Hello,

We make belt-driven curtain tracks for homes and hotels, and we need a smart motor that hangs under the drive box at the end of the rail. It is a mid-priced product; plan for 50,000 a year.

It must draw 50 kg of curtain on a straight rail, which loads our pulley with about 1 N m. Rate it for 1.2 N m at 100 rpm, 35 W from 100 to 240 V mains, and twelve minutes' running at a stretch in a dry room at up to 30 °C (IP20). We pack a separate mains lead for each country and don't want a power brick. Control is by home Wi-Fi, plain wall switches and an RS485 bus. A 20 mm tug on the fabric should start it, and it should learn its own end positions.

Without power, people must still be able to draw the curtain by hand, at about half a metre a second. It will hang in bedrooms, so it has to be quiet.

The drive box is fixed. Its pulley, 13.6 mm in effective radius, runs in its own bearings and has a socket for an 8 mm shaft with two flats 5 mm apart, entering 19.5 mm from the box's face. The 2.3 mm wall has two opposite curved slots, 22 mm from the shaft, for a twist-on mount, and a hole for a 3 mm locking pin 40.8 mm from the shaft. One person must be able to fit and remove the motor without tools.

The motor hides in the stacked fabric. It may hang 350 mm below the box. The body, centred on the shaft, must stay within 60 mm front to back and 80 mm along the rail; only the locking end may reach out, to 55 mm from the shaft. Keep it under 1.4 kg. The fabric's two end hooks need somewhere to catch.

People will pull on it: allow 200 N downwards, and a 30 N sideways knock at the bottom.

Regards

---

**What the curtain asks of the shaft**

One turn of a 13.6 mm pulley moves the belt 2π × 13.6 = 85 mm, so 100 rpm gives 142 mm/s. The rated 1.2 N m is a belt pull of 1.2 / 0.0136 = 88 N. The rail carries the curtain. The mount carries the motor's weight, the reaction torque, the 200 N pull and the knock, which is the hard case: 30 N × 316 mm = 9.5 N m at the box's face.

**Everything in one line**

The supply must be inside, and an isolated 40 W converter measures 69.5 x 39 x 24 mm. Beside the gearmotor's 44.6 mm deep cover, it and its board would make the body 73 mm deep, against 60. On the other side it would reach 51 mm from the shaft, against 40. So the parts lie end to end: shaft and clutch at the top, then reducer and motor, then boards, with the sockets at the bottom. The body is 316 mm long.

The shell is an aluminium extrusion with a 1.6 mm wall, sawn to 285.5 mm. Guide rails and screw channels come free with the profile. The same section in steel would add about 0.6 kg and break the mass limit. Moulded caps close both ends.

**Torque from a small motor**

A bought 31 mm brushed motor gives 0.04 N m at 4,030 rpm on 24 V, so the reducer needs about 40:1. Two planetary stages would need a sun of about 10 teeth at module 0.5. Its root circle is 3.75 mm, which leaves 0.26 mm of metal round the 3.175 mm motor shaft. Three equal stages with 21, 15 and 51 teeth give 3.43³ = 40.3 and a sturdy sun.

Greased, I expect about 85% efficiency. At a cautious 78%, and with 0.06 N m of clutch drag, the shaft gets 0.04 × 40.3 × 0.78 − 0.06 = 1.2 N m. At that efficiency the bridge's current limit of 1.38 A puts the peak near 1.6 N m, and I size the parts downstream for that. At 85% it would be about a tenth more, for which their strength is still to be worked out.

The first planets run at about 4,000 rpm on their pins but carry only 3.3 N per tooth, so they are acetal, for quiet. The last stage sees about ten times that force. Those planets, and the second stage's, are metal injection moulded and case hardened. Ring, suns and carriers are sintered, which gives teeth without cutting at this volume. The output carrier runs in a 688 ball bearing.

**Free by hand**

If the gears stayed engaged, a hand at 0.5 m/s would spin the rotor at 14,000 rpm, 3.5 times its rated speed. A friction clutch set to hold 1.6 N m would need 118 N on the fabric to slip. I choose a roller clutch that lets go completely.

A cam with two flats 9 mm apart turns inside a cage that a wave washer drags. The cage lags, and the flats push two 6 mm rollers into pockets of the output drum. After each run the motor backs off by 36 degrees, counted by its Hall sensor. A magnet in the cam then pulls the rollers in. With the cam centred they reach 10.5 mm from the axis, and the drum's crests begin at 11.4 mm.

The cam is die cast in zinc, so the magnet's field reaches the rollers. The drum is sintered, with a hardened pocket rim.

**The output shaft and its counter**

The shaft is C45 steel, turned, with the 8 x 5 mm end that the socket needs. Two 688 bearings in the top cap carry it. It slips through both with retaining compound, so no pressing force passes through the balls.

A 12-vane wheel sits on this side of the clutch and runs through two photo-interrupters. It gives 48 counts a turn, or 1.8 mm of curtain each, so a 20 mm tug gives about 11 counts even with the motor standing. End positions are learnt from the stall current, without switches.

**Keeping the gears out of the bedroom**

The gearmotor floats in two nitrile rubber mounts inside a two-part ABS cover. Felt pads lie between the cover and the shell. A jaw coupling with a TPU spider damps the gear noise on its way to the shaft and the rail. A close register on the clutch housing centres the cover and takes the reaction torque.

**Twist, lock and pull**

A 2.5 mm S355 plate has two hooked lugs, cut and bent from its own sheet. Four screws tie it straight to the shell's channels, so a pull does not hang on the plastic cap. The hooks' ramps draw the motor up as it is twisted.

Friction alone would not hold it, since the reaction torque reverses with the curtain. A sprung 3 mm pin takes it: 1.6 / 0.0408 = 39 N. The pin stands 2.9 mm proud, right through the 2.3 mm wall. Pulling its knob 3.2 mm frees it, against 4 N rising to 10 N. Two eyed ears beside the knob take the fabric's end hooks. The top cap is PBT with 30% glass, with its bearing seats bored after moulding.

**Mains, radio and wires**

The mains inlet is soldered to the supply board, so there is no live wire. A polycarbonate carrier holds the supply board on one side and the control board on the other, with a partition between the mains parts and the low-voltage side. Earth goes to its own screw in the shell.

A metal shell blocks radio. The antenna therefore lies on a tongue of the carrier inside the plastic bottom cap, ending 9 mm short of the shell. The encoder's cable runs in a duct along the sound cover. Motor, Hall and encoder leads plug into the control board's front edge, and no cable crosses a moving joint. Two modular jacks take wall switches and RS485.

**Building and opening it**

The head is built first: bearings, shaft, lock, encoder, clutch and plate. The reducer is stacked nose down, so each set of planets drops on to upright pins. Gearmotor and electronics join the head as the sound cover closes round them. The shell slides over the whole unit and takes four screws through the plate. The earth screw and the bottom cap come last. For service, two screws open the bottom cap. With the earth lug and the four shell screws also out, the shell slides off.

**Check against the brief**

- Size: met. 316 mm below the box against 350, 53 x 71 mm body against 60 x 80, 48.3 mm reach at the lock against 55. The plug of the mains lead hangs below that, with 34 mm left; the buyer's leads must fit that or have angled plugs.
- Mass: about 1.1 kg by estimate against 1.4 kg; to be weighed.
- 1.2 N m at 100 rpm: to be tested. The sum leaves no margin at 78% efficiency, so a stiff, cold reducer would fall short and need thinner grease or a stronger motor.
- 35 W: the converter accepts 100 to 240 V. The motor takes 24 V × 1.05 A = 25 W, which leaves 10 W for electronics and converter loss. To be tested.
- Twelve minutes: 8.3 W of motor loss × 720 s into 92 J/K is 65 K with no cooling, or 95 °C in a 30 °C room, and the thermal cut-out opens at 90 °C. With the heat that the can gives off I expect about 57 K, or 87 °C. The margin is thin, and a usual tolerance of 5 K on the cut-out would use it up: the motor needs a heat path to the shell or less loss, then a test.
- 200 N pull: met by calculation, at 100 N a lug and about 95 MPa at its root, where the steel yields at 355 MPa.
- 30 N knock: about 235 N on the farther lug and some 220 MPa at its root, against a yield of 355 MPa. To be tested on a real box.
- Hand drawing: expected after a normal stop; the magnet's pull on greased rollers is to be tested. Missed if the mains fails during a run: the clutch stays engaged, and a hand that draws the curtain back must turn the gearmotor until power returns. Before release the control board must get a storage capacitor that stops the motor and drives the 36 degree back-off when the mains drops. The model does not have this capacitor yet. Whether one large enough fits between the boards is still to be checked, and it is to be tested by cutting the mains in mid-run, in both directions, and drawing the loaded curtain by hand.
- Tug start, learnt ends, Wi-Fi, switches and RS485: the hardware is there; function and radio range to be tested.
- Tool-free fitting: a knob and a twist, but the top cap's 1.6 mm lip must swing past the end of the box. One of its ends stands nearly 4 mm further in before the 8 degree twist and would strike a square end as wide as the cap, so the lip must be cut back unless the buyer's box is rounded there; to be tested on a real one. The slots' width and length are still to be asked for.
- End hooks: two eyes of 2.8 x 1.8 mm, to be enlarged if the buyer's hooks don't enter.
- Separate lead, no brick: met, with a C6 inlet and the converter inside.
- Dry-room IP20: no seals are needed; to be tested.
- Noise: to be tested.
- Cost: not costed.

design.py (build123d, millimetres) builds the pieces and their assembly, and ends with product, the parts list, where each made piece names the folder of its shop programs. Its other words: bodies: what moves as one, the first standing still; joins: how the copies of a body hold; joints: a tree, each at 0 in the pose drawn; stops: copies that meet at the end of a range; couples: gears, screws, belts and cables; followers: pushed along until they touch; springs: their two ends; cables: drawn only; order: each copy with the way it comes from, and how far; show: about six seconds of the product at work; stands: false if it is held, hung or bolted down; mounted: what a wall, door or bench holds; planet: wheels on a carrier; pushed: stays until it is moved on; part_of: the larger machine; yearly: how many are made in a year; spec: the ratings, loads, sizes and flows of such a product; drives: what moves each axis; tools: tool points with their payload. Part 1 of 2:

FILE: design.py
"""Smart curtain track motor.

A 24 V motor drives the output shaft through a three-stage planetary reducer, a jaw coupling and a roller
clutch. Pieces are built in the motor's own frame: Z along the shaft from the bottom cap's end face, Y toward
the overhang, X across the flat sides. Sound cover, board carrier and the two long boards lie along their own X.
"""

from itertools import pairwise
from math import acos, cos, degrees, pi, radians, sin, sqrt, tan

from build123d import *


# Body
LENGTH, WIDTH = 316, 70
DEPTH = 52
SIDE_R, END_R, CORNER_R = 100, 200, 10
SHELL_WALL = 1.6
GROOVES, GROOVE_PITCH, GROOVE_R, GROOVE_DEPTH = 14, 1.25, 0.4, 0.25
CHANNEL_X, CHANNEL_Y, CHANNEL_D, CHANNEL_WALL = 15.6, 27.6, 2.3, 1.4  # screw channels
RAIL_Y, RAIL_GAP = 31, 3.5  # guide rails for the inner unit
CAP_PROUD, BOTTOM_CAP_H, TOP_CAP_H = 0.5, 21, 9.5
LIP_H, LIP_WALL, LIP_PLAY = 3, 1.2, 0.2  # spigots of the caps
SEAM_Z = LENGTH - TOP_CAP_H
AXIS_HEIGHT = WIDTH / 2 + CAP_PROUD
WALL, DRAFT = 2, 1  # mouldings
FINE_DRAFT = 0.6  # deep ribs and posts
LEAD_IN = 0.4  # chamfer of seats and bores
PUNCH_LAND = 0.15  # the flat in which a sintered chamfer ends
EDGE_R = 0.4  # blend of the top cap's edges

# Screws and their holes
PILOT_D, CLEAR_D, BOSS_D = 2.4, 3.3, 6  # for ST2.9
SMALL_PILOT_D, SMALL_CLEAR_D = 1.7, 2.5  # for ST2.2

# Top cap and lock; heights count from the seam
OVERHANG_Y, OVERHANG_W = 48.3, 47
LAP_H, LAP_T = 1.6, 1.8  # the lip that laps over the end of the drive box, whose face lies on the plate
EAR_X, EAR_Y, EAR_W, EAR_H, EAR_T = 19, 39.7, 7, 4.6, 1.8
EYE_W, EYE_H = 2.8, 1.8
LOCK_Y, KNOB_D, KNOB_H, KNOB_RIM_D, KNOB_RIM_H, KNOB_RIM_R = 40.8, 6.8, 8.5, 7.4, 2, 0.25
PIN_HEAD_D, PIN_HEAD_H = 5, 1.2
PIN_D, PIN_OUT, PIN_GROOVE_D = 3, 2.9, 2.3  # its full diameter passes right through the drive box's wall of 2.3
PIN_TIP, LOCK_TRAVEL = TOP_CAP_H + PIN_OUT, PIN_OUT + 0.3
SPRING_SEAT, SPRING_D, SPRING_WIRE, SPRING_COILS, SPRING_FITTED, SPRING_FREE = 1, 5, 0.5, 3.5, 6.7, 8.8  # 4 N locked, 10 N pulled
PIN_Z, PIN_LEAD, PIN_HOLE_D = 0.1 - KNOB_H, 0.3, PIN_D + 0.3
PIN_CLIP_Z, PIN_CLIP_T = SPRING_SEAT + SPRING_FITTED, 0.6  # DIN 6799 clip
PLATE_T, PLATE_BEND_R, PLATE_HOLE_D = 2.5, 2, 14
PLATE_Z = TOP_CAP_H - PLATE_T
CLIP_RECESS_D, CLIP_RECESS_H = 6.5, 1.5  # the lock's clip rises into the plate's underside
PLATE_SCREWS, PLATE_SCREW_Z, PLATE_SCREW_D = [(-7.4, 41.8), (7.4, 41.8)], 3.4, 2.5
SUNK_HEAD_D, SUNK_RIM, COUNTERSINK_D = 5.5, 0.3, 6.2  # ISO 7050 ST2.9 screws tie the plate to the shell
# Bayonet lugs for the curved slots of the track's drive box
LUG_ANGLE, LUG_R, LUG_H = 65, 22, 4.5
LUG_NECK, LUG_HOOK, LUG_GAP = 7, 3, 2.35
LUG_WINDOW_FROM, LUG_WINDOW_TO, LUG_SLOT = 15.4, 26, 2.6  # the window that a lug is cut from
LUG_ROOT = LUG_R + PLATE_T / 2 + PLATE_BEND_R

# Output shaft: a double-D of 8 x 5 for the socket of the drive box's pulley
SHAFT_D, SHAFT_AF, SHAFT_OUT, SHAFT_LEAD = 8, 5, 19.5, 0.5
DRIVE_AF, COLLAR_D, COLLAR_H, SHAFT_PLAY = 6, 10, 1.5, 0.1  # inner flats, collar, play in the socket
BEARING_D, BEARING_W, BEARING_RING_D, BEARING_STEP_D = 16, 5, 10.6, 13.6  # 688 ball bearing
SEAT_D, SLIP_D = SHAFT_D + 0.004, SHAFT_D - 0.02  # a ground k5 seat, and slip fits for retaining compound
BEARING_BORE = BEARING_D - 0.04  # seats bored in plastic
SHIM_T, CLIP_T, CLIP_GROOVE_D = 0.5, 0.7, 6  # shim and DIN 6799 clip
UPPER_BEARING_Z, LOWER_BEARING_Z = SEAM_Z + 1, SEAM_Z - 9
CLIP_Z = UPPER_BEARING_Z + BEARING_W + SHIM_T + 0.1
COLLAR_Z = LOWER_BEARING_Z - COLLAR_H

# Encoder
VANES, VANE_R, VANE_T, VANE_H, VANE_WEB, VANE_HUB_H = 12, 18, 1.4, 7.4, 1.6, 7
VANE_Z = COLLAR_Z - VANE_HUB_H
SENSOR_ANGLES = [90 + side * 1.25 * 180 / VANES for side in (-1, 1)]  # a quarter of a vane pitch out of step
BOARD_T, SENSOR_STANDOFF = 1.6, 2.5
SENSOR_BOARD_Z = SEAM_Z - SENSOR_STANDOFF
SENSOR_HALF = [(2, 10.5), (5, 9.5), (12.5, 9.5), (12.5, 30.7)]  # it clears the bearing boss
SENSOR_SCREWS, SENSOR_PLUG_AT = [(-9.2, 27.4), (9.2, 27.4)], (0, 27.6)

# Roller clutch, drawn engaged
CAM_R, CAM_AF, CAM_H, CAM_JOURNAL = 8.5, 9, 8.1, 8.6
CAM_CORE_D, CAM_CORE_X, CAM_CORE_DEPTH = 3.2, 5.2, 11
ROLLER_D, ROLLER_L, CLUTCH_ANGLE = 6, 8, 42
ROLLER_FREE_R = (CAM_AF + ROLLER_D) / 2
ROLLER_R = ROLLER_FREE_R / cos(radians(CLUTCH_ANGLE))
ROLLER_ANGLE = 90 - CLUTCH_ANGLE
DRUM_D, DRUM_H, DRUM_FLOOR, POCKETS, POCKET_FLANK, CREST_R = 31, 13, 5, 10, 50, 1
# The rollers clear the crests while the cam is within 27 degrees of its middle, so backing off by 22 to 54 degrees frees them from any seat
BACK_OFF = 36
CAGE_D, CAGE_T, CAGE_THRUST, CAGE_THRUST_D, FINGER_D, RUN_GAP = 27, 2, 0.2, 11.4, 21.6, 0.25
MAGNET_D, MAGNET_L, MAGNET_BORE = 4, 8, 4.1  # it lies across the cam, a pole toward each roller
DRAG_BORE, DRAG_D, DRAG_T = 20, 26, 1.2
DRUM_Z = VANE_Z - DRUM_H
SHAFT_Z = VANE_Z - DRUM_FLOOR - 0.3
FLAT_Z = LENGTH + 1 - SHAFT_Z  # where the outer flats begin, from the shaft's inner end
CAM_Z = SHAFT_Z - CAM_H
CAGE_Z = CAM_Z - CAGE_THRUST - CAGE_T
HOUSING_Z = CAGE_Z - DRAG_T - WALL
HOUSING_BORE, HOUSING_H, HOUSING_NECK = 32.4, 17, 2.6
POST_X, POST_Y, POST_SOCKET, POST_PILOT = 18.5, 13, 1, 12
POST_H = SEAM_Z + POST_SOCKET - HOUSING_Z
REGISTER_L, REGISTER_H, REGISTER_T, REGISTER_PLAY = 18, 4.5, 1.6, 0.05  # the pilot that the sound cover closes on

# Jaw coupling
HUB_D, HUB_H, HUB_BOSS_D, HUB_DISC = 24, 6.5, 12, 2.5
JAWS, JAW_R, JAW_H, JAW_ANGLE, COUPLING_GAP = 3, 8, 5.5, 34, 6.2
STUB_L = HUB_H - 0.2  # the flats that a hub sits on
UPPER_HUB_Z = CAM_Z - CAM_JOURNAL - HUB_H
LOWER_HUB_Z = UPPER_HUB_Z - COUPLING_GAP

# Planetary reducer, three equal stages
MODULE, PRESSURE_ANGLE, BACKLASH = 0.5, 20, 0.08
SUN_TEETH, PLANET_TEETH, PLANETS, STAGES = 21, 15, 3, 3
RING_TEETH = SUN_TEETH + 2 * PLANET_TEETH
RING_ADDENDUM, TOOTH_LEAD = 0.75, 0.3
SUN_TIP_D, RING_TIP_D = MODULE * (SUN_TEETH + 2), MODULE * (RING_TEETH - 2 * RING_ADDENDUM)
STAGE_RATIO = 1 + RING_TEETH / SUN_TEETH
ORBIT_R = MODULE * (SUN_TEETH + PLANET_TEETH) / 2
FACE_W, GEAR_GAP, PLANET_BORE, PLANET_LEAD = 5, 0.15, 2.1, 0.25
PLANET_PIN_D, PLANET_PIN_L, PLANET_PIN_OUT, PLANET_PIN_HOLE = 2, 8, 4.9, 1.98  # ISO 8734 pins, pressed into reamed holes
CARRIER_D, CARRIER_T, CARRIER_JOURNAL = 24.2, 3.2, 7
STAGE_PITCH = FACE_W + CARRIER_T + 2 * GEAR_GAP
RING_D, RING_KEY_W, RING_KEY_H, RIM_H = 32, 4, 1.6, 3
RING_H = (STAGES - 1) * STAGE_PITCH + FACE_W + GEAR_GAP
TIE_X, TIE_Y, TIE_BOSS_H, ADAPTER_T = 11.2, 16, 8.4, 3.2
THRUST_D, THRUST_BORE, THRUST_T = 31.8, 12.5, 0.3
OUTPUT_CARRIER_Z = LOWER_HUB_Z - HUB_H - CARRIER_JOURNAL - CARRIER_T
RING_TOP_Z = OUTPUT_CARRIER_Z - GEAR_GAP
RING_Z = RING_TOP_Z - RING_H
REDUCER_BEARING_Z = OUTPUT_CARRIER_Z + CARRIER_T + SHIM_T

# Motor of the 3157 size
MOTOR_D, MOTOR_L, MOTOR_PILOT_D, MOTOR_PILOT_H, MOTOR_SCREW_R = 31, 57, 10, 2.5, 10
MOTOR_SHAFT_D, MOTOR_FLAT, MOTOR_TAB_R, MOTOR_TAB_H = 3.175, 1.1, 9, 4
HALL_D, HALL_H = 11, 6  # the pulse sensor on its tail
CUTOUT_X, CUTOUT_SIZE = 8.5, (5, 12, 2.5)  # the thermal cut-out on its brush end
PINION_PLAY = 0.05
MOTOR_Z = RING_Z - THRUST_T - ADAPTER_T
MOTOR_TAIL_Z = MOTOR_Z - MOTOR_L

# Rubber mounts and sound cover
COVER_DEPTH, COVER_W, COVER_R, COVER_WALL = 44.6, 47.6, 11.8, 1.8
MOUNT_H, MOUNT_LIP, MOUNT_GRIP, MOUNT_KEY_W, MOUNT_KEY_H = 8, 2, 0.2, 3, 2
FRONT_MOUNT_Z = RING_TOP_Z + WALL
REAR_MOUNT_Z = MOTOR_TAIL_Z + MOUNT_H
COVER_Z = 140
COVER_L = HOUSING_Z - COVER_Z
FLANGE_Y, FLANGE_T, HOOK_L, TAB_Y, TAB_W = 33, 1.5, 7, 27.5, 10
RAMP_L, RAMP_H = 3, 0.7  # lead-in of flanges and fins into the shell's rails
COVER_SCREW_Y, COVER_SCREW_STATIONS, COVER_PAD_H, COVER_BOSS_H = 27.3, (20, 110), 3, 7.5
SENSOR_CABLE_D, DUCT_H, DUCT_T = 2.8, 12.3, 1.4  # the encoder's cable is pushed into a duct beside the cover's wall
DUCT_Y = COVER_W / 2 + SENSOR_CABLE_D / 2 - 0.05
FELT_L, FELT_W, FELT_T, FELT_NOSE_L, FELT_NOSE_W, PAD_R = 100, 20, 2, 20, 8, 2

# Board carrier and boards
BOARD_X, BOARD_W, BOARD_SCREW_Y = 16.4, 48.8, 20.5
BOARD_Z, NOSE_L, NOSE_W = 3, 19.5, 44  # both boards and the carrier reach into the bottom cap with a narrower nose
FRAME_Z, FRAME_W, FRAME_WALL, FRAME_CORE, FRAME_FINS = 24, 49.2, 2, 8.2, (14, 98)
SUPPLY_L, SUPPLY_SCREWS, SUPPLY_PEGS = 134.5, (38, 130.5), [(25, -13), (25, 13)]
CONTROL_L, CONTROL_SCREWS = 108, (25, 93)
CONVERTER_AT, CONVERTER_SIZE = 85, (69.5, 39, 24)  # Mornsun LD40-23B24R2
PARTITION_FROM, PARTITION_TO = BOARD_Z + 0.5, BOARD_Z + CONVERTER_AT - CONVERTER_SIZE[0] / 2 - 1
MOTOR_PLUG_Y, POWER_PLUG_Y, HALL_PLUG_Y, SENSOR_PLUG_Y, PLUG_PITCH = -12, -2.2, 6.8, 16.8, 2.5
DC_PLUG_AT, RADIO_AT = (126, POWER_PLUG_Y), (47, 8)
ANTENNA_Y, ANTENNA_Z, ANTENNA_SIZE = 19.5, 8, (8, 20, 0.3)
EARTH_WIRE_Z = 32.5  # where it leaves the mains compartment
SHEET_X, SHEET_L, SHEET_W, SHEET_T = 20.6, 115, 46, 0.5

# End face of the bottom cap
END_WALL, END_EDGE_R, BOTTOM_DRAFT = 2.4, 2, 1.5
JACK_YS, JACK_W, JACK_H, JACK_L, JACK_Z = (-14.4, 0.2), 13.2, 12.8, 18, 0.6  # 6P6C modular jacks
JACK_PEG_Y, JACK_PEG_Z = 5.08, 7.9
BUTTON_Y, BUTTON_RISE, LED_Y, LED_RISE = 12.4, 4, 18.9, 2
PIPE_D, PIPE_L, PIPE_FLANGE_D, PIPE_FLANGE_T = 2.9, 11.5, 3.8, 0.8
INLET_W, INLET_H, INLET_L, INLET_TAB_L = 24, 16, 20, 4  # IEC 60320 C6 inlet, on the supply board
INLET_X, INLET_POLE_X, INLET_POLE_Y, INLET_PEGS = BOARD_X - INLET_H / 2, 2.25, 5, [(5.5, -7.5), (5.5, 7.5)]
WINDOW_PLAY = 0.8
BOTTOM_SCREWS = [(CHANNEL_X, CHANNEL_Y), (-CHANNEL_X, -CHANNEL_Y)]
EARTH_AT, EARTH_RELIEF_D, EARTH_RELIEF_H = (CHANNEL_X, -CHANNEL_Y), 7.4, 4.5
LUG_T, LUG_REACH, LUG_BARREL_H, TOOTH_WASHER_D, TOOTH_WASHER_T = 0.6, 5.2, 5.5, 6, 0.4


def corners(x, y):
    return [(x, y), (-x, y), (-x, -y), (x, -y)]


def polar(radius, angle):
    return radius * cos(radians(angle)), radius * sin(radians(angle))


# Outlines that several pieces share


def body_outline(grow=0):
    """The shell's section, with bulged sides and round corners, moved outward by grow."""
    with BuildSketch() as section:
        Rectangle(2 * DEPTH, 2 * WIDTH)
        for radius, size, start in ((SIDE_R, DEPTH, 0), (END_R, WIDTH, 90)):
            for angle in (start, start + 180):
                with Locations(Location(polar(radius - size / 2, angle), angle)):
                    Circle(radius + grow, mode=Mode.INTERSECT)
        fillet(section.vertices(), CORNER_R + grow)
    return section.sketch


def head_outline(inset=0):
    """The top cap: the body's section with the overhang, moved inward by inset."""
    with BuildSketch() as section:
        add(body_outline(CAP_PROUD - inset))
        Rectangle(OVERHANG_W - 2 * inset, OVERHANG_Y - inset, align=(Align.CENTER, Align.MIN))
        fillet(section.vertices().group_by(Axis.Y)[-1], max(1.5 - inset, 1))
        fillet([v for v in section.vertices() if 15 < v.Y < 30], 30 + inset)
    return section.sketch


def lip_outline():
    """The spigot of a cap, in six lengths that miss the shell's rails and channels."""
    with BuildSketch() as lip:
        Rectangle(DEPTH, 44)
        with GridLocations(16, 0, 2, 1):
            Rectangle(7, WIDTH)
        add(body_outline(-SHELL_WALL - LIP_PLAY), mode=Mode.INTERSECT)
        add(body_outline(-SHELL_WALL - LIP_PLAY - LIP_WALL), mode=Mode.SUBTRACT)
    return lip.sketch


def spigot():
    """The lip of a cap, standing on Z = 0, with a lead-in round its tip."""
    with BuildPart() as lip:
        add(prism(lip_outline(), 0, LIP_H, DRAFT))
        add(prism(body_outline(LIP_H - LEAD_IN - SHELL_WALL - LIP_PLAY), 0, LIP_H, 45), mode=Mode.INTERSECT)
    return lip.part


def double_d(diameter, across):
    with BuildSketch() as section:
        Circle(diameter / 2)
        Rectangle(2 * diameter, across, mode=Mode.INTERSECT)
    return section.sketch


def sectors(count, inner, outer, angle, start=0):
    """Evenly spaced pieces of a ring, each as wide as angle."""
    with BuildSketch() as one:
        with BuildLine():
            inside = CenterArc((0, 0), inner, -angle / 2, angle)
            outside = CenterArc((0, 0), outer, -angle / 2, angle)
            Line(inside @ 0, outside @ 0)
            Line(inside @ 1, outside @ 1)
        make_face()
    with BuildSketch() as ring:
        with PolarLocations(0, count, start):
            add(one.sketch)
    return ring.sketch


def gear_outline(teeth, addendum=1, dedendum=1.25, thinned=BACKLASH / 2):
    """Involute spur teeth with round roots, one of them on +X. Addendum and dedendum are in modules."""
    pitch_r, pressure = MODULE * teeth / 2, radians(PRESSURE_ANGLE)
    base_r, tip_r, root_r = pitch_r * cos(pressure), pitch_r + addendum * MODULE, pitch_r - dedendum * MODULE
    foot_r = root_r + (0.2 * MODULE if dedendum > 1 else 0)
    start_r = max(foot_r, base_r)

    def flank(radius, tooth, side):
        roll = acos(min(base_r / radius, 1))
        half = (pi * MODULE / 2 - thinned) / 2 / pitch_r + tan(pressure) - pressure - tan(roll) + roll
        return polar(radius, tooth * 360 / teeth + side * degrees(half))

    edges = []
    for k in range(teeth):
        for side in (-1, 1):
            edges.append(Edge.make_three_point_arc(*(flank(r, k, side) for r in (start_r, (start_r + tip_r) / 2, tip_r))))
            if foot_r < start_r:
                edges.append(Edge.make_line(flank(foot_r, k, side), flank(start_r, k, side)))
        edges.append(Edge.make_line(flank(tip_r, k, -1), flank(tip_r, k, 1)))
        edges.append(Edge.make_three_point_arc(flank(foot_r, k, 1), polar(root_r, (k + 0.5) * 360 / teeth), flank(foot_r, k + 1, -1)))
    with BuildSketch() as wheel:
        make_face(edges)
    return wheel.sketch


def reducer_outline():
    """The flange of reducer cover and motor adapter, with four ears for the tie screws."""
    with BuildSketch() as flange:
        Circle(RING_D / 2 + 1.8)
        with Locations(corners(TIE_X, TIE_Y)):
            Circle(BOSS_D / 2 + 0.2)
    return flange.sketch


def ring_outline(play=0):
    with BuildSketch() as ring:
        Circle(RING_D / 2 + play / 2)
        Rectangle(RING_KEY_W + play, RING_D + 2 * RING_KEY_H + 10 * play)
    return ring.sketch


def prism(sketch, start, end, taper=0):
    """A sketch extruded from one height to another; taper is the draft by which it narrows on the way."""
    way = Vector(0, 0, 1 if end > start else -1)
    solids = []
    for face in sketch.faces():
        with BuildPart() as feature:
            extrude(face.moved(Pos(Z=start)), abs(end - start), dir=way)
            if taper:
                draft(feature.faces().filter_by(Axis.Z, reverse=True), Plane((0, 0, start), z_dir=way), taper)
        solids.append(feature.solid())
    return Part(solids)


def rod(diameter, start, end, taper=0, at=(0, 0)):
    """A round boss or core."""
    with BuildSketch() as section:
        with Locations(at):
            Circle(diameter / 2)
    return prism(section.sketch, start, end, taper)


def block(length, width, start, end, taper=0, at=(0, 0)):
    """A square rib or core."""
    with BuildSketch() as section:
        with Locations(at):
            Rectangle(length, width)
    return prism(section.sketch, start, end, taper)


def rims(part, diameter):
    """The round edges of one diameter, from the lowest up."""
    return part.edges().filter_by(GeomType.CIRCLE).filter_by(lambda edge: abs(2 * edge.radius - diameter) < 1e-3).sort_by(Axis.Z)


def funnel(bore, mouth, way):
    """The lead-in of a bore of any section; way is +1 where the bore goes up from its mouth."""
    return prism(offset(bore, LEAD_IN, kind=Kind.INTERSECTION, mode=Mode.PRIVATE), mouth, mouth + way * 1.5 * LEAD_IN, 45)


def tooth_lead(tip_d, end, way):
    """The cone that chamfers tooth tips at a sintered gear's end; way is +1 at its upper end. A negative tip_d is a ring gear's."""
    return rod(abs(tip_d - 2 * PUNCH_LAND), end - way * TOOTH_LEAD, end, 45 if tip_d > 0 else -45)


def ramp(start, side, way=1):
    """The wedge that tapers the rear end of a flange or fin, on the face that looks along way."""
    with BuildPart() as wedge:
        with BuildSketch(Plane.XZ.offset(-side * (TAB_Y + FLANGE_Y + 1) / 2)):
            corner = [(start - 1, FLANGE_T + 1), (start - 1, FLANGE_T - RAMP_H), (start, FLANGE_T - RAMP_H), (start + 2 * RAMP_L, FLANGE_T + RAMP_H)]
            Polygon(*[(x, way * z) for x, z in corner][::way], align=None)
        extrude(amount=(FLANGE_Y + 1 - TAB_Y) / 2 + 2, both=True)
    return wedge.part


def trough(start, end, inset):
    """Half of the sound cover's section along X, moved inward by inset."""
    height = COVER_DEPTH / 2 - inset
    with BuildPart() as half:
        with BuildSketch(Plane.YZ.offset(start - 1)) as section:
            Trapezoid(COVER_W - 2 * inset, height, 90 - FINE_DRAFT, align=(Align.CENTER, Align.MIN))
            fillet(section.vertices().group_by(Axis.Y)[-1], COVER_R - inset)
        extrude(amount=end - start + 2)
        add(block(end - start, 2 * COVER_W, 0, height + 1, FINE_DRAFT, ((start + end) / 2, 0)), mode=Mode.INTERSECT)
    return half.part


# Housing


def shell_section():
    groove_ys = [(k - (GROOVES - 1) / 2) * GROOVE_PITCH for k in range(GROOVES)]
    groove_xs = [DEPTH / 2 - SIDE_R + sqrt((SIDE_R + GROOVE_R - GROOVE_DEPTH) ** 2 - y**2) for y in groove_ys]
    with BuildSketch() as section:
        add(body_outline())
        add(body_outline(-SHELL_WALL), mode=Mode.SUBTRACT)
        with Locations([(side * x, y) for x, y in zip(groove_xs, groove_ys) for side in (-1, 1)]):
            Circle(GROOVE_R, mode=Mode.SUBTRACT)
        with GridLocations(RAIL_GAP + CHANNEL_WALL, 2 * RAIL_Y + 3.4, 2, 2):
            RectangleRounded(CHANNEL_WALL, 3.4, 0.5)
        for k, centre in enumerate(corners(CHANNEL_X, CHANNEL_Y)):
            with Locations(Location(centre, 45 + 90 * k)):
                Circle(CHANNEL_D / 2 + CHANNEL_WALL)
                Rectangle(4.8, SHELL_WALL, align=(Align.MIN, Align.CENTER))
                Circle(CHANNEL_D / 2, mode=Mode.SUBTRACT)
                Polygon((0, 0), polar(4, 150), polar(4, 210), align=None, mode=Mode.SUBTRACT)
    return section.sketch


def make_shell():
    with BuildPart() as shell:
        extrude(shell_section(), SEAM_Z - BOTTOM_CAP_H)
    return shell.part


def eye_core(side):
    """The steel that reaches through the cap's floor and forms the eye of a hook ear."""
    return block(EAR_T + 0.6, EYE_W, -EYE_H, WALL, -3, (side * EAR_X, EAR_Y))


def hook_ear():
    with BuildPart() as ear:
        add(block(EAR_T, EAR_W, 0, -EAR_H, DRAFT))
        fillet(ear.edges().filter_by(Axis.X).group_by(Axis.Z)[0], 1.7)
        fillet(ear.edges().filter_by(lambda edge: abs(edge.center().X) > EAR_T / 4 and edge.center().Z < -0.1), EDGE_R)
    return ear.part


def make_top_cap():
    upper_seat, lower_seat = UPPER_BEARING_Z - SEAM_Z, LOWER_BEARING_Z - SEAM_Z
    with BuildPart() as cap:
        # Tray with a rebate for the bayonet plate, and the lip that laps over the drive box's end
        add(prism(head_outline(), 0, TOP_CAP_H + LAP_H, DRAFT))
        fillet(cap.edges().group_by(Axis.Z)[0] + cap.edges().group_by(Axis.Z)[-1], EDGE_R)
        add(block(80, 100, TOP_CAP_H, TOP_CAP_H + 3, -DRAFT, (0, OVERHANG_Y - LAP_T - 50)), mode=Mode.SUBTRACT)
        fillet(cap.faces().filter_by(Plane.XY).sort_by(Axis.Z)[1].edges().sort_by(Axis.Y)[:-1], EDGE_R)
        add(prism(head_outline(2.6), PLATE_Z, WALL, DRAFT), mode=Mode.SUBTRACT)
        add(prism(head_outline(1.9), PLATE_Z, TOP_CAP_H + LAP_H), mode=Mode.SUBTRACT)
        add(spigot(), rotation=(0, 180, 0))
        # Bearing boss and its ribs
        add(rod(BEARING_D + 2 * WALL + 0.4, 0, lower_seat, DRAFT))
        add(rod(BEARING_D + 2 * WALL + 0.4, WALL, upper_seat + BEARING_W, DRAFT))
        add(block(DEPTH - 2, 1.3, WALL, 5, DRAFT))
        add(block(1.3, LOCK_Y + WIDTH / 2 - 1, WALL, PIN_CLIP_Z - LOCK_TRAVEL, DRAFT, (0, (LOCK_Y - WIDTH / 2 + 1) / 2)))
        add(rod(BEARING_BORE, upper_seat, PLATE_Z), mode=Mode.SUBTRACT)
        add(rod(BEARING_BORE, lower_seat, lower_seat + BEARING_W), mode=Mode.SUBTRACT)
        add(rod(BEARING_STEP_D, upper_seat, lower_seat + BEARING_W, DRAFT), mode=Mode.SUBTRACT)
        chamfer([rims(cap, BEARING_BORE)[0], rims(cap, BEARING_BORE)[-1]], LEAD_IN)
        # Spring pocket of the lock, and the bosses under the plate
        add(rod(8.4, WALL, PIN_CLIP_Z - LOCK_TRAVEL, DRAFT, (0, LOCK_Y)))
        for at in PLATE_SCREWS:
            add(rod(7.8, WALL, PLATE_Z, DRAFT, at))
            add(rod(5.3, 0, PLATE_SCREW_Z, DRAFT, at), mode=Mode.SUBTRACT)
            add(rod(2.9, PLATE_SCREW_Z, PLATE_Z, -DRAFT, at), mode=Mode.SUBTRACT)
        add(rod(SPRING_D + 0.3, SPRING_SEAT, PLATE_Z, -DRAFT, (0, LOCK_Y)), mode=Mode.SUBTRACT)
        add(rod(PIN_HOLE_D, 0, SPRING_SEAT, 0, (0, LOCK_Y)), mode=Mode.SUBTRACT)
        # Sockets for the clutch housing's posts, bosses for the shell screws and the sensor board
        for at in corners(POST_X, POST_Y):
            add(rod(8, WALL, WALL + POST_SOCKET, DRAFT, at))
            add(rod(BOSS_D + 0.2, 0, POST_SOCKET, DRAFT, at), mode=Mode.SUBTRACT)
            add(rod(CLEAR_D, POST_SOCKET, WALL + POST_SOCKET, 0, at), mode=Mode.SUBTRACT)
        for at in corners(CHANNEL_X, CHANNEL_Y):
            add(rod(7.8, WALL, PLATE_Z, DRAFT, at))
            add(rod(CLEAR_D + 0.2, 0, PLATE_Z, -DRAFT, at), mode=Mode.SUBTRACT)
        for at in SENSOR_SCREWS:
            add(rod(4.6, 0, -SENSOR_STANDOFF, DRAFT, at))
            add(rod(4.6, WALL, WALL + 1, DRAFT, at))
            add(rod(SMALL_PILOT_D, -SENSOR_STANDOFF, WALL + 1, 0, at), mode=Mode.SUBTRACT)
        # Ears for the curtain's end hooks
        with Locations([(side * EAR_X, EAR_Y) for side in (-1, 1)]):
            add(hook_ear())
        add([eye_core(-1), eye_core(1)], mode=Mode.SUBTRACT)
    return cap.part


def plate_outline():
    return head_outline(2.05)


def lug_hook():
    """The upright part of a lug. The underside of its hook is a ramp that draws the motor up as it is twisted."""
    foot, under, top = PLATE_T + PLATE_BEND_R, PLATE_T + LUG_GAP, PLATE_T + LUG_H
    left, right, tip = -LUG_NECK / 2, LUG_NECK / 2, LUG_NECK / 2 + LUG_HOOK
    with BuildSketch() as hook:
        Polygon((left, foot), (right, foot), (right, under), (tip, under + 0.3), (tip, top), (left, top), align=None)
        fillet(hook.vertices().filter_by(lambda v: v.Y > under + 0.1), 0.75)
        fillet(hook.vertices().sort_by_distance((right, under, 0))[0], 0.3)
    return hook.sketch


def lug_window():
    with BuildSketch() as window:
        with Locations(((LUG_WINDOW_FROM + LUG_WINDOW_TO) / 2, LUG_HOOK / 2)):
            RectangleRounded(LUG_WINDOW_TO - LUG_WINDOW_FROM, LUG_NECK + LUG_HOOK + 2 * LUG_SLOT, 0.75)
    return window.sketch


def make_bayonet_plate():
    with BuildPart() as lug:
        with BuildSketch(Plane.XZ):
            with Locations((LUG_ROOT, PLATE_T + PLATE_BEND_R)):
                Circle(PLATE_BEND_R + PLATE_T)
                Circle(PLATE_BEND_R, mode=Mode.SUBTRACT)
                Rectangle(10, 10, align=Align.MAX, mode=Mode.INTERSECT)
            with Locations((LUG_ROOT, 0)):
                Rectangle(LUG_WINDOW_TO - LUG_ROOT, PLATE_T, align=Align.MIN)
        extrude(amount=LUG_NECK / 2, both=True)
        extrude(Plane.YZ.offset(LUG_R) * lug_hook(), PLATE_T / 2, both=True)
    with BuildPart() as plate:
        with BuildSketch():
            add(plate_outline())
            Circle(PLATE_HOLE_D / 2, mode=Mode.SUBTRACT)
            with Locations((0, LOCK_Y)):
                Circle(PIN_HOLE_D / 2, mode=Mode.SUBTRACT)
            with Locations(PLATE_SCREWS):
                Circle(PLATE_SCREW_D / 2, mode=Mode.SUBTRACT)
            with PolarLocations(0, 2, LUG_ANGLE):
                add(lug_window(), mode=Mode.SUBTRACT)
        extrude(amount=PLATE_T)
        with Locations([(*at, PLATE_T) for at in corners(CHANNEL_X, CHANNEL_Y)]):
            CounterSinkHole(CLEAR_D / 2, COUNTERSINK_D / 2, PLATE_T, 90)
        add(rod(CLIP_RECESS_D, 0, CLIP_RECESS_H, 0, (0, LOCK_Y)), mode=Mode.SUBTRACT)
        with PolarLocations(0, 2, LUG_ANGLE):
            add(lug.part)
    return plate.part


def make_lock_pin():
    """Z = 0 is the underside of the top cap."""
    with BuildPart() as pin:
        add(rod(PIN_D, PIN_Z, PIN_TIP))
        chamfer(pin.edges().sort_by(Axis.Z)[-1], PIN_LEAD)
        add(rod(PIN_HEAD_D, PIN_Z, PIN_Z + PIN_HEAD_H))
        fillet(pin.edges().sort_by(Axis.Z)[0], 0.3)
        with BuildSketch(Plane.XY.offset(PIN_CLIP_Z)):
            Circle(PIN_D)
            Circle(PIN_GROOVE_D / 2, mode=Mode.SUBTRACT)
        extrude(amount=PIN_CLIP_T + 0.05, mode=Mode.SUBTRACT)
    return pin.part


def make_lock_knob():
    with BuildPart() as knob:
        add(rod(KNOB_RIM_D, KNOB_RIM_H - KNOB_H, -KNOB_H, DRAFT))
        fillet(knob.edges().sort_by(Axis.Z)[0], EDGE_R)
        fillet(knob.edges().sort_by(Axis.Z)[-1], KNOB_RIM_R)
        add(rod(KNOB_D, KNOB_RIM_H - KNOB_H, 0, FINE_DRAFT))
        add(rod(PIN_HEAD_D + 0.5, -KNOB_H, PIN_HEAD_H + 0.1 - KNOB_H, DRAFT), mode=Mode.SUBTRACT)
        add(rod(PIN_D - 0.08, -KNOB_H, 0), mode=Mode.SUBTRACT)
    return knob.part


def make_lock_spring():
    with BuildPart() as spring:
        with BuildSketch():
            Circle(SPRING_D / 2)
            Circle(SPRING_D / 2 - SPRING_WIRE, mode=Mode.SUBTRACT)
        extrude(amount=SPRING_FITTED)
    return spring.part


def socket_windows():
    """The windows of the mains inlet and of the two modular jacks."""
    with BuildSketch() as windows:
        with Locations((INLET_X, 0)):
            RectangleRounded(INLET_H + WINDOW_PLAY, INLET_W + WINDOW_PLAY, 3.4)
        with Locations((JACK_H / 2 - BOARD_X, sum(JACK_YS) / 2)):
            RectangleRounded(JACK_H + WINDOW_PLAY, JACK_YS[1] - JACK_YS[0] + JACK_W + WINDOW_PLAY, 0.7)
    return windows.sketch


def make_bottom_cap():
    inside = -SHELL_WALL - LIP_PLAY - LIP_WALL
    with BuildPart() as cap:
        add(prism(body_outline(CAP_PROUD), BOTTOM_CAP_H, 0, BOTTOM_DRAFT))
        fillet(cap.edges().group_by(Axis.Z)[0], END_EDGE_R)
        add(prism(body_outline(inside), BOTTOM_CAP_H, END_WALL, FINE_DRAFT), mode=Mode.SUBTRACT)
        with Locations((0, 0, BOTTOM_CAP_H)):
            add(spigot())
        # Wells for the two screws
        for at in BOTTOM_SCREWS:
            add(rod(8.6, BOTTOM_CAP_H, END_WALL, -FINE_DRAFT, at))
            add(rod(6, BOTTOM_CAP_H - WALL, 0, -FINE_DRAFT, at), mode=Mode.SUBTRACT)
            add(rod(CLEAR_D + 0.2, BOTTOM_CAP_H - WALL, BOTTOM_CAP_H, 0, at), mode=Mode.SUBTRACT)
        # Room for the earth screw
        add(rod(EARTH_RELIEF_D, BOTTOM_CAP_H, BOTTOM_CAP_H - EARTH_RELIEF_H, DRAFT, EARTH_AT), mode=Mode.SUBTRACT)
        # Mains inlet, modular jacks, pin hole of the programming button, light pipe
        add(funnel(socket_windows(), END_WALL, -1), mode=Mode.SUBTRACT)
        with BuildSketch():
            add(socket_windows())
            with Locations((BUTTON_RISE - BOARD_X, BUTTON_Y)):
                Circle(1.25)
            with Locations((LED_RISE - BOARD_X, LED_Y)):
                Circle(PIPE_D / 2 + 0.05)
        extrude(amount=END_WALL, mode=Mode.SUBTRACT)
    return cap.part


def make_light_pipe():
    """Its flange lies inside the cap, so it can't drop out. Z = 0 is the cap's end face."""
    with BuildPart() as pipe:
        add(rod(PIPE_D, END_WALL, 0))
        add(rod(PIPE_FLANGE_D, END_WALL + PIPE_FLANGE_T, END_WALL, DRAFT))
        add(rod(PIPE_D, END_WALL + PIPE_FLANGE_T, PIPE_L, 2))
    return pipe.part


# Output shaft, encoder and clutch


def make_output_shaft():
    """Z = 0 is its inner end."""
    collar, clip, top = COLLAR_Z - SHAFT_Z, CLIP_Z - SHAFT_Z, LENGTH + SHAFT_OUT - SHAFT_Z
    with BuildPart() as shaft:
        add(rod(SHAFT_D, 0, collar))
        add(rod(SLIP_D, collar, clip))
        add(rod(SHAFT_D - SHAFT_PLAY, clip, top))
        chamfer([shaft.edges().sort_by(Axis.Z)[0], shaft.edges().sort_by(Axis.Z)[-1]], SHAFT_LEAD)
        add(rod(COLLAR_D, collar, collar + COLLAR_H))
        with BuildSketch(Plane.XY.offset(clip)):
            Circle(SHAFT_D)
            Circle(CLIP_GROOVE_D / 2, mode=Mode.SUBTRACT)
        extrude(amount=CLIP_T + 0.05, mode=Mode.SUBTRACT)
        for side in (-1, 1):
            add(block(12, 4, 0, collar, 0, (0, side * (DRIVE_AF / 2 + 2))), mode=Mode.SUBTRACT)
            with BuildSketch(Plane.YZ):
                flat, lead_in = SHAFT_AF / 2, SHAFT_AF / 2 - SHAFT_LEAD
                Polygon(*[(side * y, z) for y, z in ((flat, FLAT_Z), (SHAFT_D, FLAT_Z), (SHAFT_D, top), (lead_in, top), (flat, top - SHAFT_LEAD))][::side], align=None)
            extrude(amount=SHAFT_D, both=True, mode=Mode.SUBTRACT)
    return shaft.part


def make_vane_wheel():
    with BuildPart() as wheel:
        add(rod(2 * VANE_R + VANE_T + 0.6, VANE_WEB, 0, DRAFT))
        add(rod(11.4, VANE_WEB, VANE_HUB_H, DRAFT))
        vanes = sectors(VANES, VANE_R - VANE_T / 2, VANE_R + VANE_T / 2, 180 / VANES)
        add(prism(vanes, VANE_WEB, VANE_WEB + VANE_H, FINE_DRAFT))
        bore = double_d(SHAFT_D + 0.1, DRIVE_AF + 0.1)
        extrude(bore, VANE_HUB_H, mode=Mode.SUBTRACT)
        add(funnel(bore, VANE_HUB_H, -1), mode=Mode.SUBTRACT)
    return wheel.part


def drum_bore():
    """Round-bottomed pockets whose flanks flare and meet in crests: no land is left for a roller to wedge on."""
    seat = ROLLER_D / 2 + 0.05
    flank = Vector(polar(seat, POCKET_FLANK))
    mouth = flank + Vector(polar(4, POCKET_FLANK + 90))
    with BuildSketch() as pocket:
        with BuildLine():
            ThreePointArc((flank.X, -flank.Y), (seat, 0), flank)
            Polyline(flank, mouth, (mouth.X, -mouth.Y), (flank.X, -flank.Y))
        make_face()
    with BuildSketch() as bore:
        Circle(ROLLER_R)
        with PolarLocations(ROLLER_R, POCKETS, ROLLER_ANGLE):
            add(pocket.sketch)
        fillet(bore.vertices().sort_by_distance((0, 0, 0))[:POCKETS], CREST_R)
    return bore.sketch


def drive_bore():
    return double_d(SHAFT_D + 0.06, DRIVE_AF + 0.08)


def make_clutch_drum():
    with BuildPart() as drum:
        add(rod(DRUM_D, 0, DRUM_H))
        extrude(drum_bore(), DRUM_H - DRUM_FLOOR, mode=Mode.SUBTRACT)
        extrude(drive_bore(), DRUM_H, mode=Mode.SUBTRACT)
    return drum.part


def magnet_pin(length):
    """The hole across the cam, from its far flat."""
    with BuildPart() as pin:
        with BuildSketch(Plane.XZ.offset(CAM_AF / 2)):
            with Locations((0, CAM_H / 2)):
                Circle(MAGNET_BORE / 2)
        extrude(amount=-length)
    return pin.part


def make_clutch_cam():
    """Of zinc, which lets the magnet's field reach the rollers. Z = 0 is the underside of the lobes."""
    end = -CAM_JOURNAL - STUB_L
    with BuildPart() as cam:
        add(rod(2 * CAM_R, 0, CAM_H, DRAFT))
        add(block(3 * CAM_R, CAM_AF, 0, CAM_H), mode=Mode.INTERSECT)
        add(rod(SHAFT_D, 0, -CAM_JOURNAL))
        extrude(double_d(SHAFT_D, DRIVE_AF), end)
        chamfer(cam.edges().group_by(Axis.Z)[0], LEAD_IN)
        add(magnet_pin(CAM_AF), mode=Mode.SUBTRACT)
        add(rod(CAM_CORE_D, end, end + CAM_CORE_DEPTH, 2), mode=Mode.SUBTRACT)
        for side in (-1, 1):
            add(rod(CAM_CORE_D, CAM_H, WALL, 2, (side * CAM_CORE_X, 0)), mode=Mode.SUBTRACT)
        fillet(cam.edges().filter_by(GeomType.CIRCLE).filter_by(lambda edge: edge.radius < CAM_CORE_D / 2 - 0.1), 0.5)
    return cam.part


def make_roller_cage():
    with BuildSketch() as track:
        Rectangle(CAGE_D, ROLLER_D + 0.2)
    with BuildPart() as cage:
        add(rod(CAGE_D, CAGE_T, 0, DRAFT))
        # Two thrust pads bear on the cam; the rollers' track between them is level
        with BuildSketch(Plane.XY.offset(CAGE_T)):
            Circle(CAGE_THRUST_D / 2)
            add(track.sketch, mode=Mode.SUBTRACT)
        extrude(amount=CAGE_THRUST)
        with BuildSketch(mode=Mode.PRIVATE) as fingers:
            Circle(FINGER_D / 2)
            Circle(CAM_R + RUN_GAP - 0.05, mode=Mode.SUBTRACT)
            add(track.sketch, mode=Mode.SUBTRACT)
        add(prism(fingers.sketch, CAGE_T, CAGE_T + ROLLER_L, FINE_DRAFT))
        add(rod(SHAFT_D + RUN_GAP, 0, CAGE_T + CAGE_THRUST), mode=Mode.SUBTRACT)
    return cage.part


def make_clutch_housing():
    with BuildPart() as housing:
        # Floor: it closes the sound cover, whose hooks catch the two tabs
        with BuildSketch():
            RectangleRounded(COVER_DEPTH, COVER_W, COVER_R - 1)
            RectangleRounded(TAB_W, 2 * TAB_Y, 1)
        extrude(amount=WALL)
        # Register in the cover's mouth: it centres the gearmotor on the cam and takes the reaction torque
        reach_x = COVER_DEPTH / 2 - COVER_WALL - REGISTER_PLAY
        reach_y = COVER_W / 2 - COVER_WALL - REGISTER_PLAY - REGISTER_L / 2 * tan(radians(FINE_DRAFT))
        for side in (-1, 1):
            add(block(REGISTER_T, REGISTER_L, 0, -REGISTER_H, FINE_DRAFT, (side * (reach_x - REGISTER_T / 2), 0)))
            add(block(REGISTER_L, REGISTER_T, 0, -REGISTER_H, FINE_DRAFT, (0, side * (reach_y - REGISTER_T / 2))))
        chamfer(housing.edges().group_by(Axis.Z)[0], LEAD_IN)
        add(rod(HOUSING_BORE + 2 * COVER_WALL + 0.4, WALL, HOUSING_H, FINE_DRAFT))
        for x, y in corners(POST_X, POST_Y):
            add(rod(BOSS_D, POST_H, WALL, -FINE_DRAFT, (x, y)))
            with BuildSketch(mode=Mode.PRIVATE) as web:
                SlotCenterPoint((x / 2, y / 2), (x, y), 3)
            add(prism(web.sketch, WALL, HOUSING_H - 1, FINE_DRAFT))
            add(rod(PILOT_D, POST_H, POST_H - POST_PILOT, FINE_DRAFT, (x, y)), mode=Mode.SUBTRACT)
            add(rod(3.8, 0, POST_H - POST_PILOT, FINE_DRAFT, (x, y)), mode=Mode.SUBTRACT)
        add(rod(HOUSING_BORE, WALL, HOUSING_H, -FINE_DRAFT), mode=Mode.SUBTRACT)
        # Seat of the drag washer and journal of the cam
        add(make_ring(DRAG_BORE - 0.4, DRAG_BORE - 2.8, DRAG_T - 0.5).moved(Pos(Z=WALL)))
        add(rod(12, 0, -HOUSING_NECK, DRAFT))
        add(rod(SHAFT_D + RUN_GAP, -HOUSING_NECK, WALL), mode=Mode.SUBTRACT)
        chamfer(rims(housing, SHAFT_D + RUN_GAP)[-1], LEAD_IN)
        chamfer(housing.edges().group_by(Axis.Z)[-1].filter_by(lambda edge: edge.radius > PILOT_D), LEAD_IN)
    return housing.part


def hub_jaws():
    with BuildSketch() as jaws:
        add(sectors(JAWS, JAW_R, HUB_D, JAW_ANGLE))
        Circle(HUB_D / 2, mode=Mode.INTERSECT)
    return jaws.sketch


def make_coupling_hub():
    """Z = 0 is the face that carries the jaws."""
    with BuildPart() as hub:
        add(rod(HUB_D, 0, -HUB_DISC))
        add(rod(HUB_BOSS_D, -HUB_DISC, -HUB_H))
        extrude(hub_jaws(), JAW_H)
        extrude(drive_bore(), -HUB_H, mode=Mode.SUBTRACT)
    return hub.part


def make_coupling_spider():
    with BuildPart() as spider:
        with BuildSketch(mode=Mode.PRIVATE) as star:
            Circle(JAW_R - 0.4)
            add(sectors(2 * JAWS, JAW_R - 1, HUB_D / 2, 180 / JAWS - JAW_ANGLE + 1.5, 90 / JAWS))
        add(prism(star.sketch, 0, COUPLING_GAP - 0.2, FINE_DRAFT))
        add(rod(9.6, 0, COUPLING_GAP - 0.2, -FINE_DRAFT), mode=Mode.SUBTRACT)
    return spider.part


# Reducer


def make_reducer_cover():
    """Z = 0 bears on the ring gear."""
    seat, top = REDUCER_BEARING_Z - RING_TOP_Z, WALL + MOUNT_H
    with BuildPart() as cover:
        extrude(reducer_outline(), WALL)
        add(prism(reducer_outline(), 0, -RIM_H, DRAFT))
        extrude(ring_outline(0.1), -RIM_H, mode=Mode.SUBTRACT)
        add(rod(RING_D + 0.1 + 2 * LEAD_IN, -RIM_H, 1.5 * LEAD_IN - RIM_H, 45), mode=Mode.SUBTRACT)
        for at in corners(TIE_X, TIE_Y):
            add(rod(BOSS_D - 0.2, -RIM_H, -TIE_BOSS_H, DRAFT, at))
            add(rod(PILOT_D, -TIE_BOSS_H, WALL, FINE_DRAFT, at), mode=Mode.SUBTRACT)
        # Keyed seat of the front mount, cored round the bearing boss
        with BuildSketch(mode=Mode.PRIVATE) as nose:
            Circle(MOTOR_D / 2)
            with PolarLocations(0, 2, angular_range=180):
                Rectangle(MOTOR_D + 2 * MOUNT_KEY_H, MOUNT_KEY_W)
        add(prism(nose.sketch, WALL, top, FINE_DRAFT))
        add(rod(MOTOR_D - 2 * WALL, seat + WALL, top, -DRAFT), mode=Mode.SUBTRACT)
        add(rod(BEARING_D + 2 * WALL, seat + WALL, top, DRAFT))
        add(rod(CARRIER_D + 1.8, 0, seat, DRAFT), mode=Mode.SUBTRACT)
        add(rod(BEARING_BORE, seat, seat + BEARING_W), mode=Mode.SUBTRACT)
        chamfer(rims(cover, BEARING_BORE)[0], LEAD_IN)
        add(rod(BEARING_STEP_D, seat, top), mode=Mode.SUBTRACT)
    return cover.part


def make_motor_adapter():
    with BuildPart() as adapter:
        add(prism(reducer_outline(), 0, ADAPTER_T + RIM_H, FINE_DRAFT))
        add(prism(ring_outline(0.1), ADAPTER_T, ADAPTER_T + RIM_H), mode=Mode.SUBTRACT)
        add(rod(RING_D + 0.1 + 2 * LEAD_IN, ADAPTER_T + RIM_H, ADAPTER_T + RIM_H - 1.5 * LEAD_IN, 45), mode=Mode.SUBTRACT)
        add(rod(MOTOR_PILOT_D + 0.1, 0, ADAPTER_T, -FINE_DRAFT), mode=Mode.SUBTRACT)
        for at in corners(TIE_X, TIE_Y):
            add(rod(CLEAR_D, 0, ADAPTER_T + RIM_H, -FINE_DRAFT, at), mode=Mode.SUBTRACT)
        with Locations([(side * MOTOR_SCREW_R, 0, ADAPTER_T) for side in (-1, 1)]):
            CounterSinkHole(CLEAR_D / 2, 3.5, ADAPTER_T, 90)
    return adapter.part


def ring_teeth():
    return gear_outline(RING_TEETH, 1.2, RING_ADDENDUM, -BACKLASH / 2)


def make_ring_gear():
    with BuildPart() as ring:
        extrude(ring_outline(), RING_H)
        add(prism(ring_teeth(), 0, RING_H), mode=Mode.SUBTRACT)
        add([tooth_lead(-RING_TIP_D, 0, -1), tooth_lead(-RING_TIP_D, RING_H, 1)], mode=Mode.SUBTRACT)
    return ring.part


def make_thrust_washer():
    return make_ring(THRUST_D, THRUST_BORE, THRUST_T)


def motor_shaft_section(play=0):
    with BuildSketch() as section:
        Circle((MOTOR_SHAFT_D + play) / 2)
        with Locations((MOTOR_FLAT + play / 2, 0)):
            Rectangle(4, 4, align=(Align.MIN, Align.CENTER), mode=Mode.SUBTRACT)
    return section.sketch


def sun(start, end):
    """A sun gear whose upper end is chamfered, to find its way between the planets."""
    with BuildPart() as gear:
        add(prism(gear_outline(SUN_TEETH), end - TOOTH_LEAD, end))
        add(tooth_lead(SUN_TIP_D, end, 1), mode=Mode.INTERSECT)
        add(prism(gear_outline(SUN_TEETH), start, end - TOOTH_LEAD))
    return gear.part


def make_pinion():
    with BuildPart() as pinion:
        add(sun(0, FACE_W))
        extrude(motor_shaft_section(PINION_PLAY), FACE_W, mode=Mode.SUBTRACT)
    return pinion.part


def make_planet():
    with BuildPart() as planet:
        add(prism(gear_outline(PLANET_TEETH), 0, FACE_W))
        add(rod(PLANET_BORE, 0, FACE_W), mode=Mode.SUBTRACT)
        chamfer(rims(planet, PLANET_BORE), PLANET_LEAD)
    return planet.part


def orbit():
    return [polar(ORBIT_R, k * 360 / PLANETS) for k in range(PLANETS)]


def carrier_disc():
    """A planet carrier's disc; its pins stand out below Z = 0."""
    with BuildPart() as carrier:
        with BuildSketch():
            Circle(CARRIER_D / 2)
            with Locations(orbit()):
                Circle(PLANET_PIN_HOLE / 2, mode=Mode.SUBTRACT)
        extrude(amount=CARRIER_T)
    return carrier.part


def make_sun_carrier():
    with BuildPart() as carrier:
        add(carrier_disc())
        add(sun(CARRIER_T, CARRIER_T + FACE_W + GEAR_GAP))
    return carrier.part


def make_output_carrier():
    shoulder = CARRIER_T + CARRIER_JOURNAL
    with BuildPart() as carrier:
        add(carrier_disc())
        add(rod(SEAT_D, CARRIER_T, shoulder))
        add(prism(double_d(SLIP_D, DRIVE_AF), shoulder, shoulder + STUB_L))
        chamfer(carrier.edges().group_by(Axis.Z)[-1], LEAD_IN)
    return carrier.part


# Sound cover and board carrier


def make_rubber_mount():
    """The same mount grips the reducer's nose and the motor's tail."""
    with BuildPart() as mount:
        with BuildSketch():
            RectangleRounded(COVER_DEPTH - 2 * COVER_WALL + MOUNT_GRIP, COVER_W - 2 * COVER_WALL + MOUNT_GRIP, COVER_R - COVER_WALL)
            Circle(MOTOR_D / 2 - 2.5, mode=Mode.SUBTRACT)
            with Locations(corners(14.2, 15.6)):
                Circle(2.5, mode=Mode.SUBTRACT)
        extrude(amount=MOUNT_H + MOUNT_LIP)
        with BuildSketch():
            Circle(MOTOR_D / 2 - MOUNT_GRIP)
            with PolarLocations(0, 2, angular_range=180):
                Rectangle(MOTOR_D + 2 * MOUNT_KEY_H, MOUNT_KEY_W - MOUNT_GRIP)
        extrude(amount=MOUNT_H, mode=Mode.SUBTRACT)
    return mount.part


def cover_mouth():
    """The cover's open end leans 3 degrees, where the halves of its mould shut on each other."""
    return block(4, COVER_W + 1, FLANGE_T, COVER_DEPTH / 2 + 1, -3, (COVER_L + 2, 0))

def make_sound_cover():
    """One of two equal halves. X = 0 is its rear end, Z = 0 the joint face."""
    front_rib = FRONT_MOUNT_Z + MOUNT_H + MOUNT_LIP - COVER_Z
    rear_rib = REAR_MOUNT_Z - MOUNT_H - MOUNT_LIP - COVER_Z
    with BuildPart() as cover:
        # Flanges that run in the shell's rails, with a hook at each end
        with BuildSketch():
            with Locations((COVER_L / 2, 0)):
                RectangleRounded(COVER_L + 2 * HOOK_L, 2 * FLANGE_Y, 1.5)
            with Locations((-5, 0), (COVER_L + 5, 0)):
                Rectangle(10, 50, mode=Mode.SUBTRACT)
            with Locations((-1.15, 0), (COVER_L + 1.15, 0)):
                Rectangle(2.3, 2 * TAB_Y + 0.6, mode=Mode.SUBTRACT)
        extrude(amount=FLANGE_T)
        add([ramp(-HOOK_L, side) for side in (-1, 1)], mode=Mode.SUBTRACT)
        add(trough(0, COVER_L, 0))
        add(cover_mouth(), mode=Mode.SUBTRACT)
        for x in COVER_SCREW_STATIONS:
            for side, height in ((-1, COVER_PAD_H), (1, COVER_BOSS_H)):
                with BuildSketch(mode=Mode.PRIVATE) as pad:
                    with Locations((x, side * (COVER_SCREW_Y - 1.7))):
                        SlotCenterToCenter(3.4, BOSS_D, rotation=90)
                add(prism(pad.sketch, 0, height, DRAFT))
            add(rod(CLEAR_D, 0, COVER_PAD_H, 0, (x, -COVER_SCREW_Y)), mode=Mode.SUBTRACT)
            add(rod(PILOT_D, 0, COVER_BOSS_H, FINE_DRAFT, (x, COVER_SCREW_Y)), mode=Mode.SUBTRACT)
        # Outer wall of the cable duct, from boss to boss; the shell's screw channel closes the duct
        for start, end in pairwise((0, *COVER_SCREW_STATIONS, COVER_L)):
            add(block(end - start - 2 * PILOT_D, DUCT_T, FLANGE_T, DUCT_H, FINE_DRAFT, ((start + end) / 2, DUCT_Y + (SENSOR_CABLE_D + DUCT_T) / 2)))
        # The room, in three bays: the ribs between them hold the mounts
        add(trough(COVER_WALL, rear_rib - 1.2, COVER_WALL), mode=Mode.SUBTRACT)
        add(trough(rear_rib, front_rib, COVER_WALL), mode=Mode.SUBTRACT)
        add(trough(front_rib + 1.2, COVER_L + 2, COVER_WALL), mode=Mode.SUBTRACT)
        add(trough(COVER_WALL + 1, COVER_L + 1, COVER_WALL + 4), mode=Mode.SUBTRACT)
        with BuildSketch(Plane.YZ):
            SlotOverall(10, 6)
        extrude(amount=COVER_WALL + 0.5, mode=Mode.SUBTRACT)
        add(rod(2.4, 0, -1.3, 5, (COVER_L / 2, COVER_SCREW_Y)))
        add(rod(2.7, 0, FLANGE_T, 0, (COVER_L / 2, -COVER_SCREW_Y)), mode=Mode.SUBTRACT)
    return cover.part


def felt_outline():
    """Its ends are narrow, where the shell's bore is widest, so the shell rides up on to the pad."""
    half = [(-FELT_L / 2, FELT_NOSE_W / 2), (FELT_NOSE_L - FELT_L / 2, FELT_W / 2), (FELT_L / 2 - FELT_NOSE_L, FELT_W / 2), (FELT_L / 2, FELT_NOSE_W / 2)]
    return [(x, -y) for x, y in half] + half[::-1]


def make_felt_pad():
    with BuildPart() as pad:
        with BuildSketch() as outline:
            Polygon(*felt_outline(), align=None)
            fillet(outline.vertices(), PAD_R)
        extrude(amount=FELT_T)
    return pad.part


def frame_bosses():
    """Places of the board screws on the carrier: the control board's lie on +Z, the supply board's on -Z."""
    return [
        (BOARD_Z + x - FRAME_Z, y, side)
        for stations, side in ((CONTROL_SCREWS, 1), (SUPPLY_SCREWS, -1))
        for x in stations
        for y in (-BOARD_SCREW_Y, BOARD_SCREW_Y)
    ]


def wire_gap():
    """The gap in the carrier's front wall that the motor's wires pass."""
    return block(6, 10, -3, BOARD_X, -3, (COVER_Z - FRAME_Z - WALL / 2, 0))


def converter_room():
    """The converter's case reaches past the carrier's middle plane, under the control board's front bosses."""
    return block(CONVERTER_SIZE[0] + 1.8, CONVERTER_SIZE[1] + 1.8, 0, FRAME_CORE, 3, (BOARD_Z + CONVERTER_AT - FRAME_Z, 0))


def make_board_carrier():
    """A frame with a board on each side. X = 0 is where its side walls begin; its nose reaches into the bottom cap."""
    length, nose, partition_end = COVER_Z - FRAME_Z, PARTITION_FROM - FRAME_Z, PARTITION_TO - FRAME_Z
    with BuildPart() as carrier:
        for side in (-1, 1):
            for way in (-1, 1):
                add(block(length, FRAME_WALL, 0, way * BOARD_X, FINE_DRAFT, (length / 2, side * (FRAME_W - FRAME_WALL) / 2)))
                add(block(WALL, TAB_Y, 0, way * TAB_W / 2, FINE_DRAFT, (length - WALL / 2, side * TAB_Y / 2)))
                for x in FRAME_FINS:
                    add(block(10, FLANGE_Y - FRAME_W / 2 + 1, 0, way * FLANGE_T, DRAFT, (x, side * (FLANGE_Y + FRAME_W / 2 - 1) / 2)))
                    add(ramp(x - 5, side, way), mode=Mode.SUBTRACT)
        # The mains compartment: a partition from the inlet to the converter's case, with side walls; the supply board is its lid.
        # The antenna lies on the partition's other face, on a tongue inside the plastic cap
        with BuildSketch(mode=Mode.PRIVATE) as partition:
            with Locations((nose, 0)):
                Rectangle(WALL - nose, NOSE_W, align=(Align.MIN, Align.CENTER))
                Rectangle(ANTENNA_SIZE[0] + 1, ANTENNA_Y + ANTENNA_SIZE[1] / 2 + 0.5, align=Align.MIN)
            Rectangle(partition_end, FRAME_W - FRAME_WALL, align=(Align.MIN, Align.CENTER))
        add(prism(partition.sketch, 0, WALL, DRAFT))
        for side in (-1, 1):
            add(block(WALL - nose, FRAME_WALL, 0, -BOARD_X, FINE_DRAFT, ((WALL + nose) / 2, side * (NOSE_W - FRAME_WALL) / 2)))
            add(block(WALL, (FRAME_W - NOSE_W) / 2, 0, -BOARD_X, FINE_DRAFT, (WALL / 2, side * (FRAME_W + NOSE_W - 2 * FRAME_WALL) / 4)))
        # Pegs locate the supply board against the plug's push, and carry the insulating sheet
        for x, y in SUPPLY_PEGS:
            add(rod(4.2, 0, -BOARD_X, FINE_DRAFT, (BOARD_Z + x - FRAME_Z, y)))
            add(rod(3, -BOARD_X, -SHEET_X, DRAFT, (BOARD_Z + x - FRAME_Z, y)))
        # Front wall, and gaps for the motor's wires, the encoder's cable and the earth wire
        add(block(WALL, FRAME_W - 2, 0, -SHEET_X, FINE_DRAFT, (length - WALL / 2, 0)))
        add(block(WALL, FRAME_W - 2, 0, BOARD_X, FINE_DRAFT, (length - WALL / 2, 0)))
        add(wire_gap(), mode=Mode.SUBTRACT)
        add(block(22, 10, TAB_W / 2 + 1, BOARD_X, -3, (length - 9, FRAME_W / 2 - 1)), mode=Mode.SUBTRACT)
        add(block(6, 4, -7.5, -BOARD_X, -3, (EARTH_WIRE_Z - FRAME_Z - 0.5, 1 - FRAME_W / 2)), mode=Mode.SUBTRACT)
        for x, y, side in frame_bosses():
            add(rod(BOSS_D + 0.4, 0, side * BOARD_X, FINE_DRAFT, (x, y)))
            add(rod(PILOT_D, side * BOARD_X, side * FRAME_CORE, FINE_DRAFT, (x, y)), mode=Mode.SUBTRACT)
            add(rod(3.6, -side * WALL, side * FRAME_CORE, DRAFT, (x, y)), mode=Mode.SUBTRACT)
        add(converter_room(), mode=Mode.SUBTRACT)
    return carrier.part


def make_insulating_sheet():
    with BuildPart() as sheet:
        with BuildSketch():
            RectangleRounded(SHEET_L, SHEET_W, PAD_R)
        extrude(amount=SHEET_T)
    return sheet.part


# Boards


def bare_board(outline, holes, hole):
    with BuildPart() as board:
        with BuildSketch():
            Polygon(*outline, align=None)
            with Locations(holes):
                Circle(hole / 2, mode=Mode.SUBTRACT)
        extrude(amount=BOARD_T)
    return board.part


def board_screws(stations):
    return [(x, side * BOARD_SCREW_Y) for x in stations for side in (-1, 1)]


def board_outline(length):
    half = [(0, NOSE_W / 2), (NOSE_L - 1, NOSE_W / 2), (NOSE_L + 1, BOARD_W / 2), (length, BOARD_W / 2)]
    return [(x, -y) for x, y in half] + half[::-1]


SUPPLY_OUTLINE, CONTROL_OUTLINE = board_outline(SUPPLY_L), board_outline(CONTROL_L)
SENSOR_OUTLINE = SENSOR_HALF + [(-x, y) for x, y in SENSOR_HALF[::-1]]


def make_supply_board():
    return bare_board(SUPPLY_OUTLINE, board_screws(SUPPLY_SCREWS) + SUPPLY_PEGS + INLET_PEGS, 3.2)
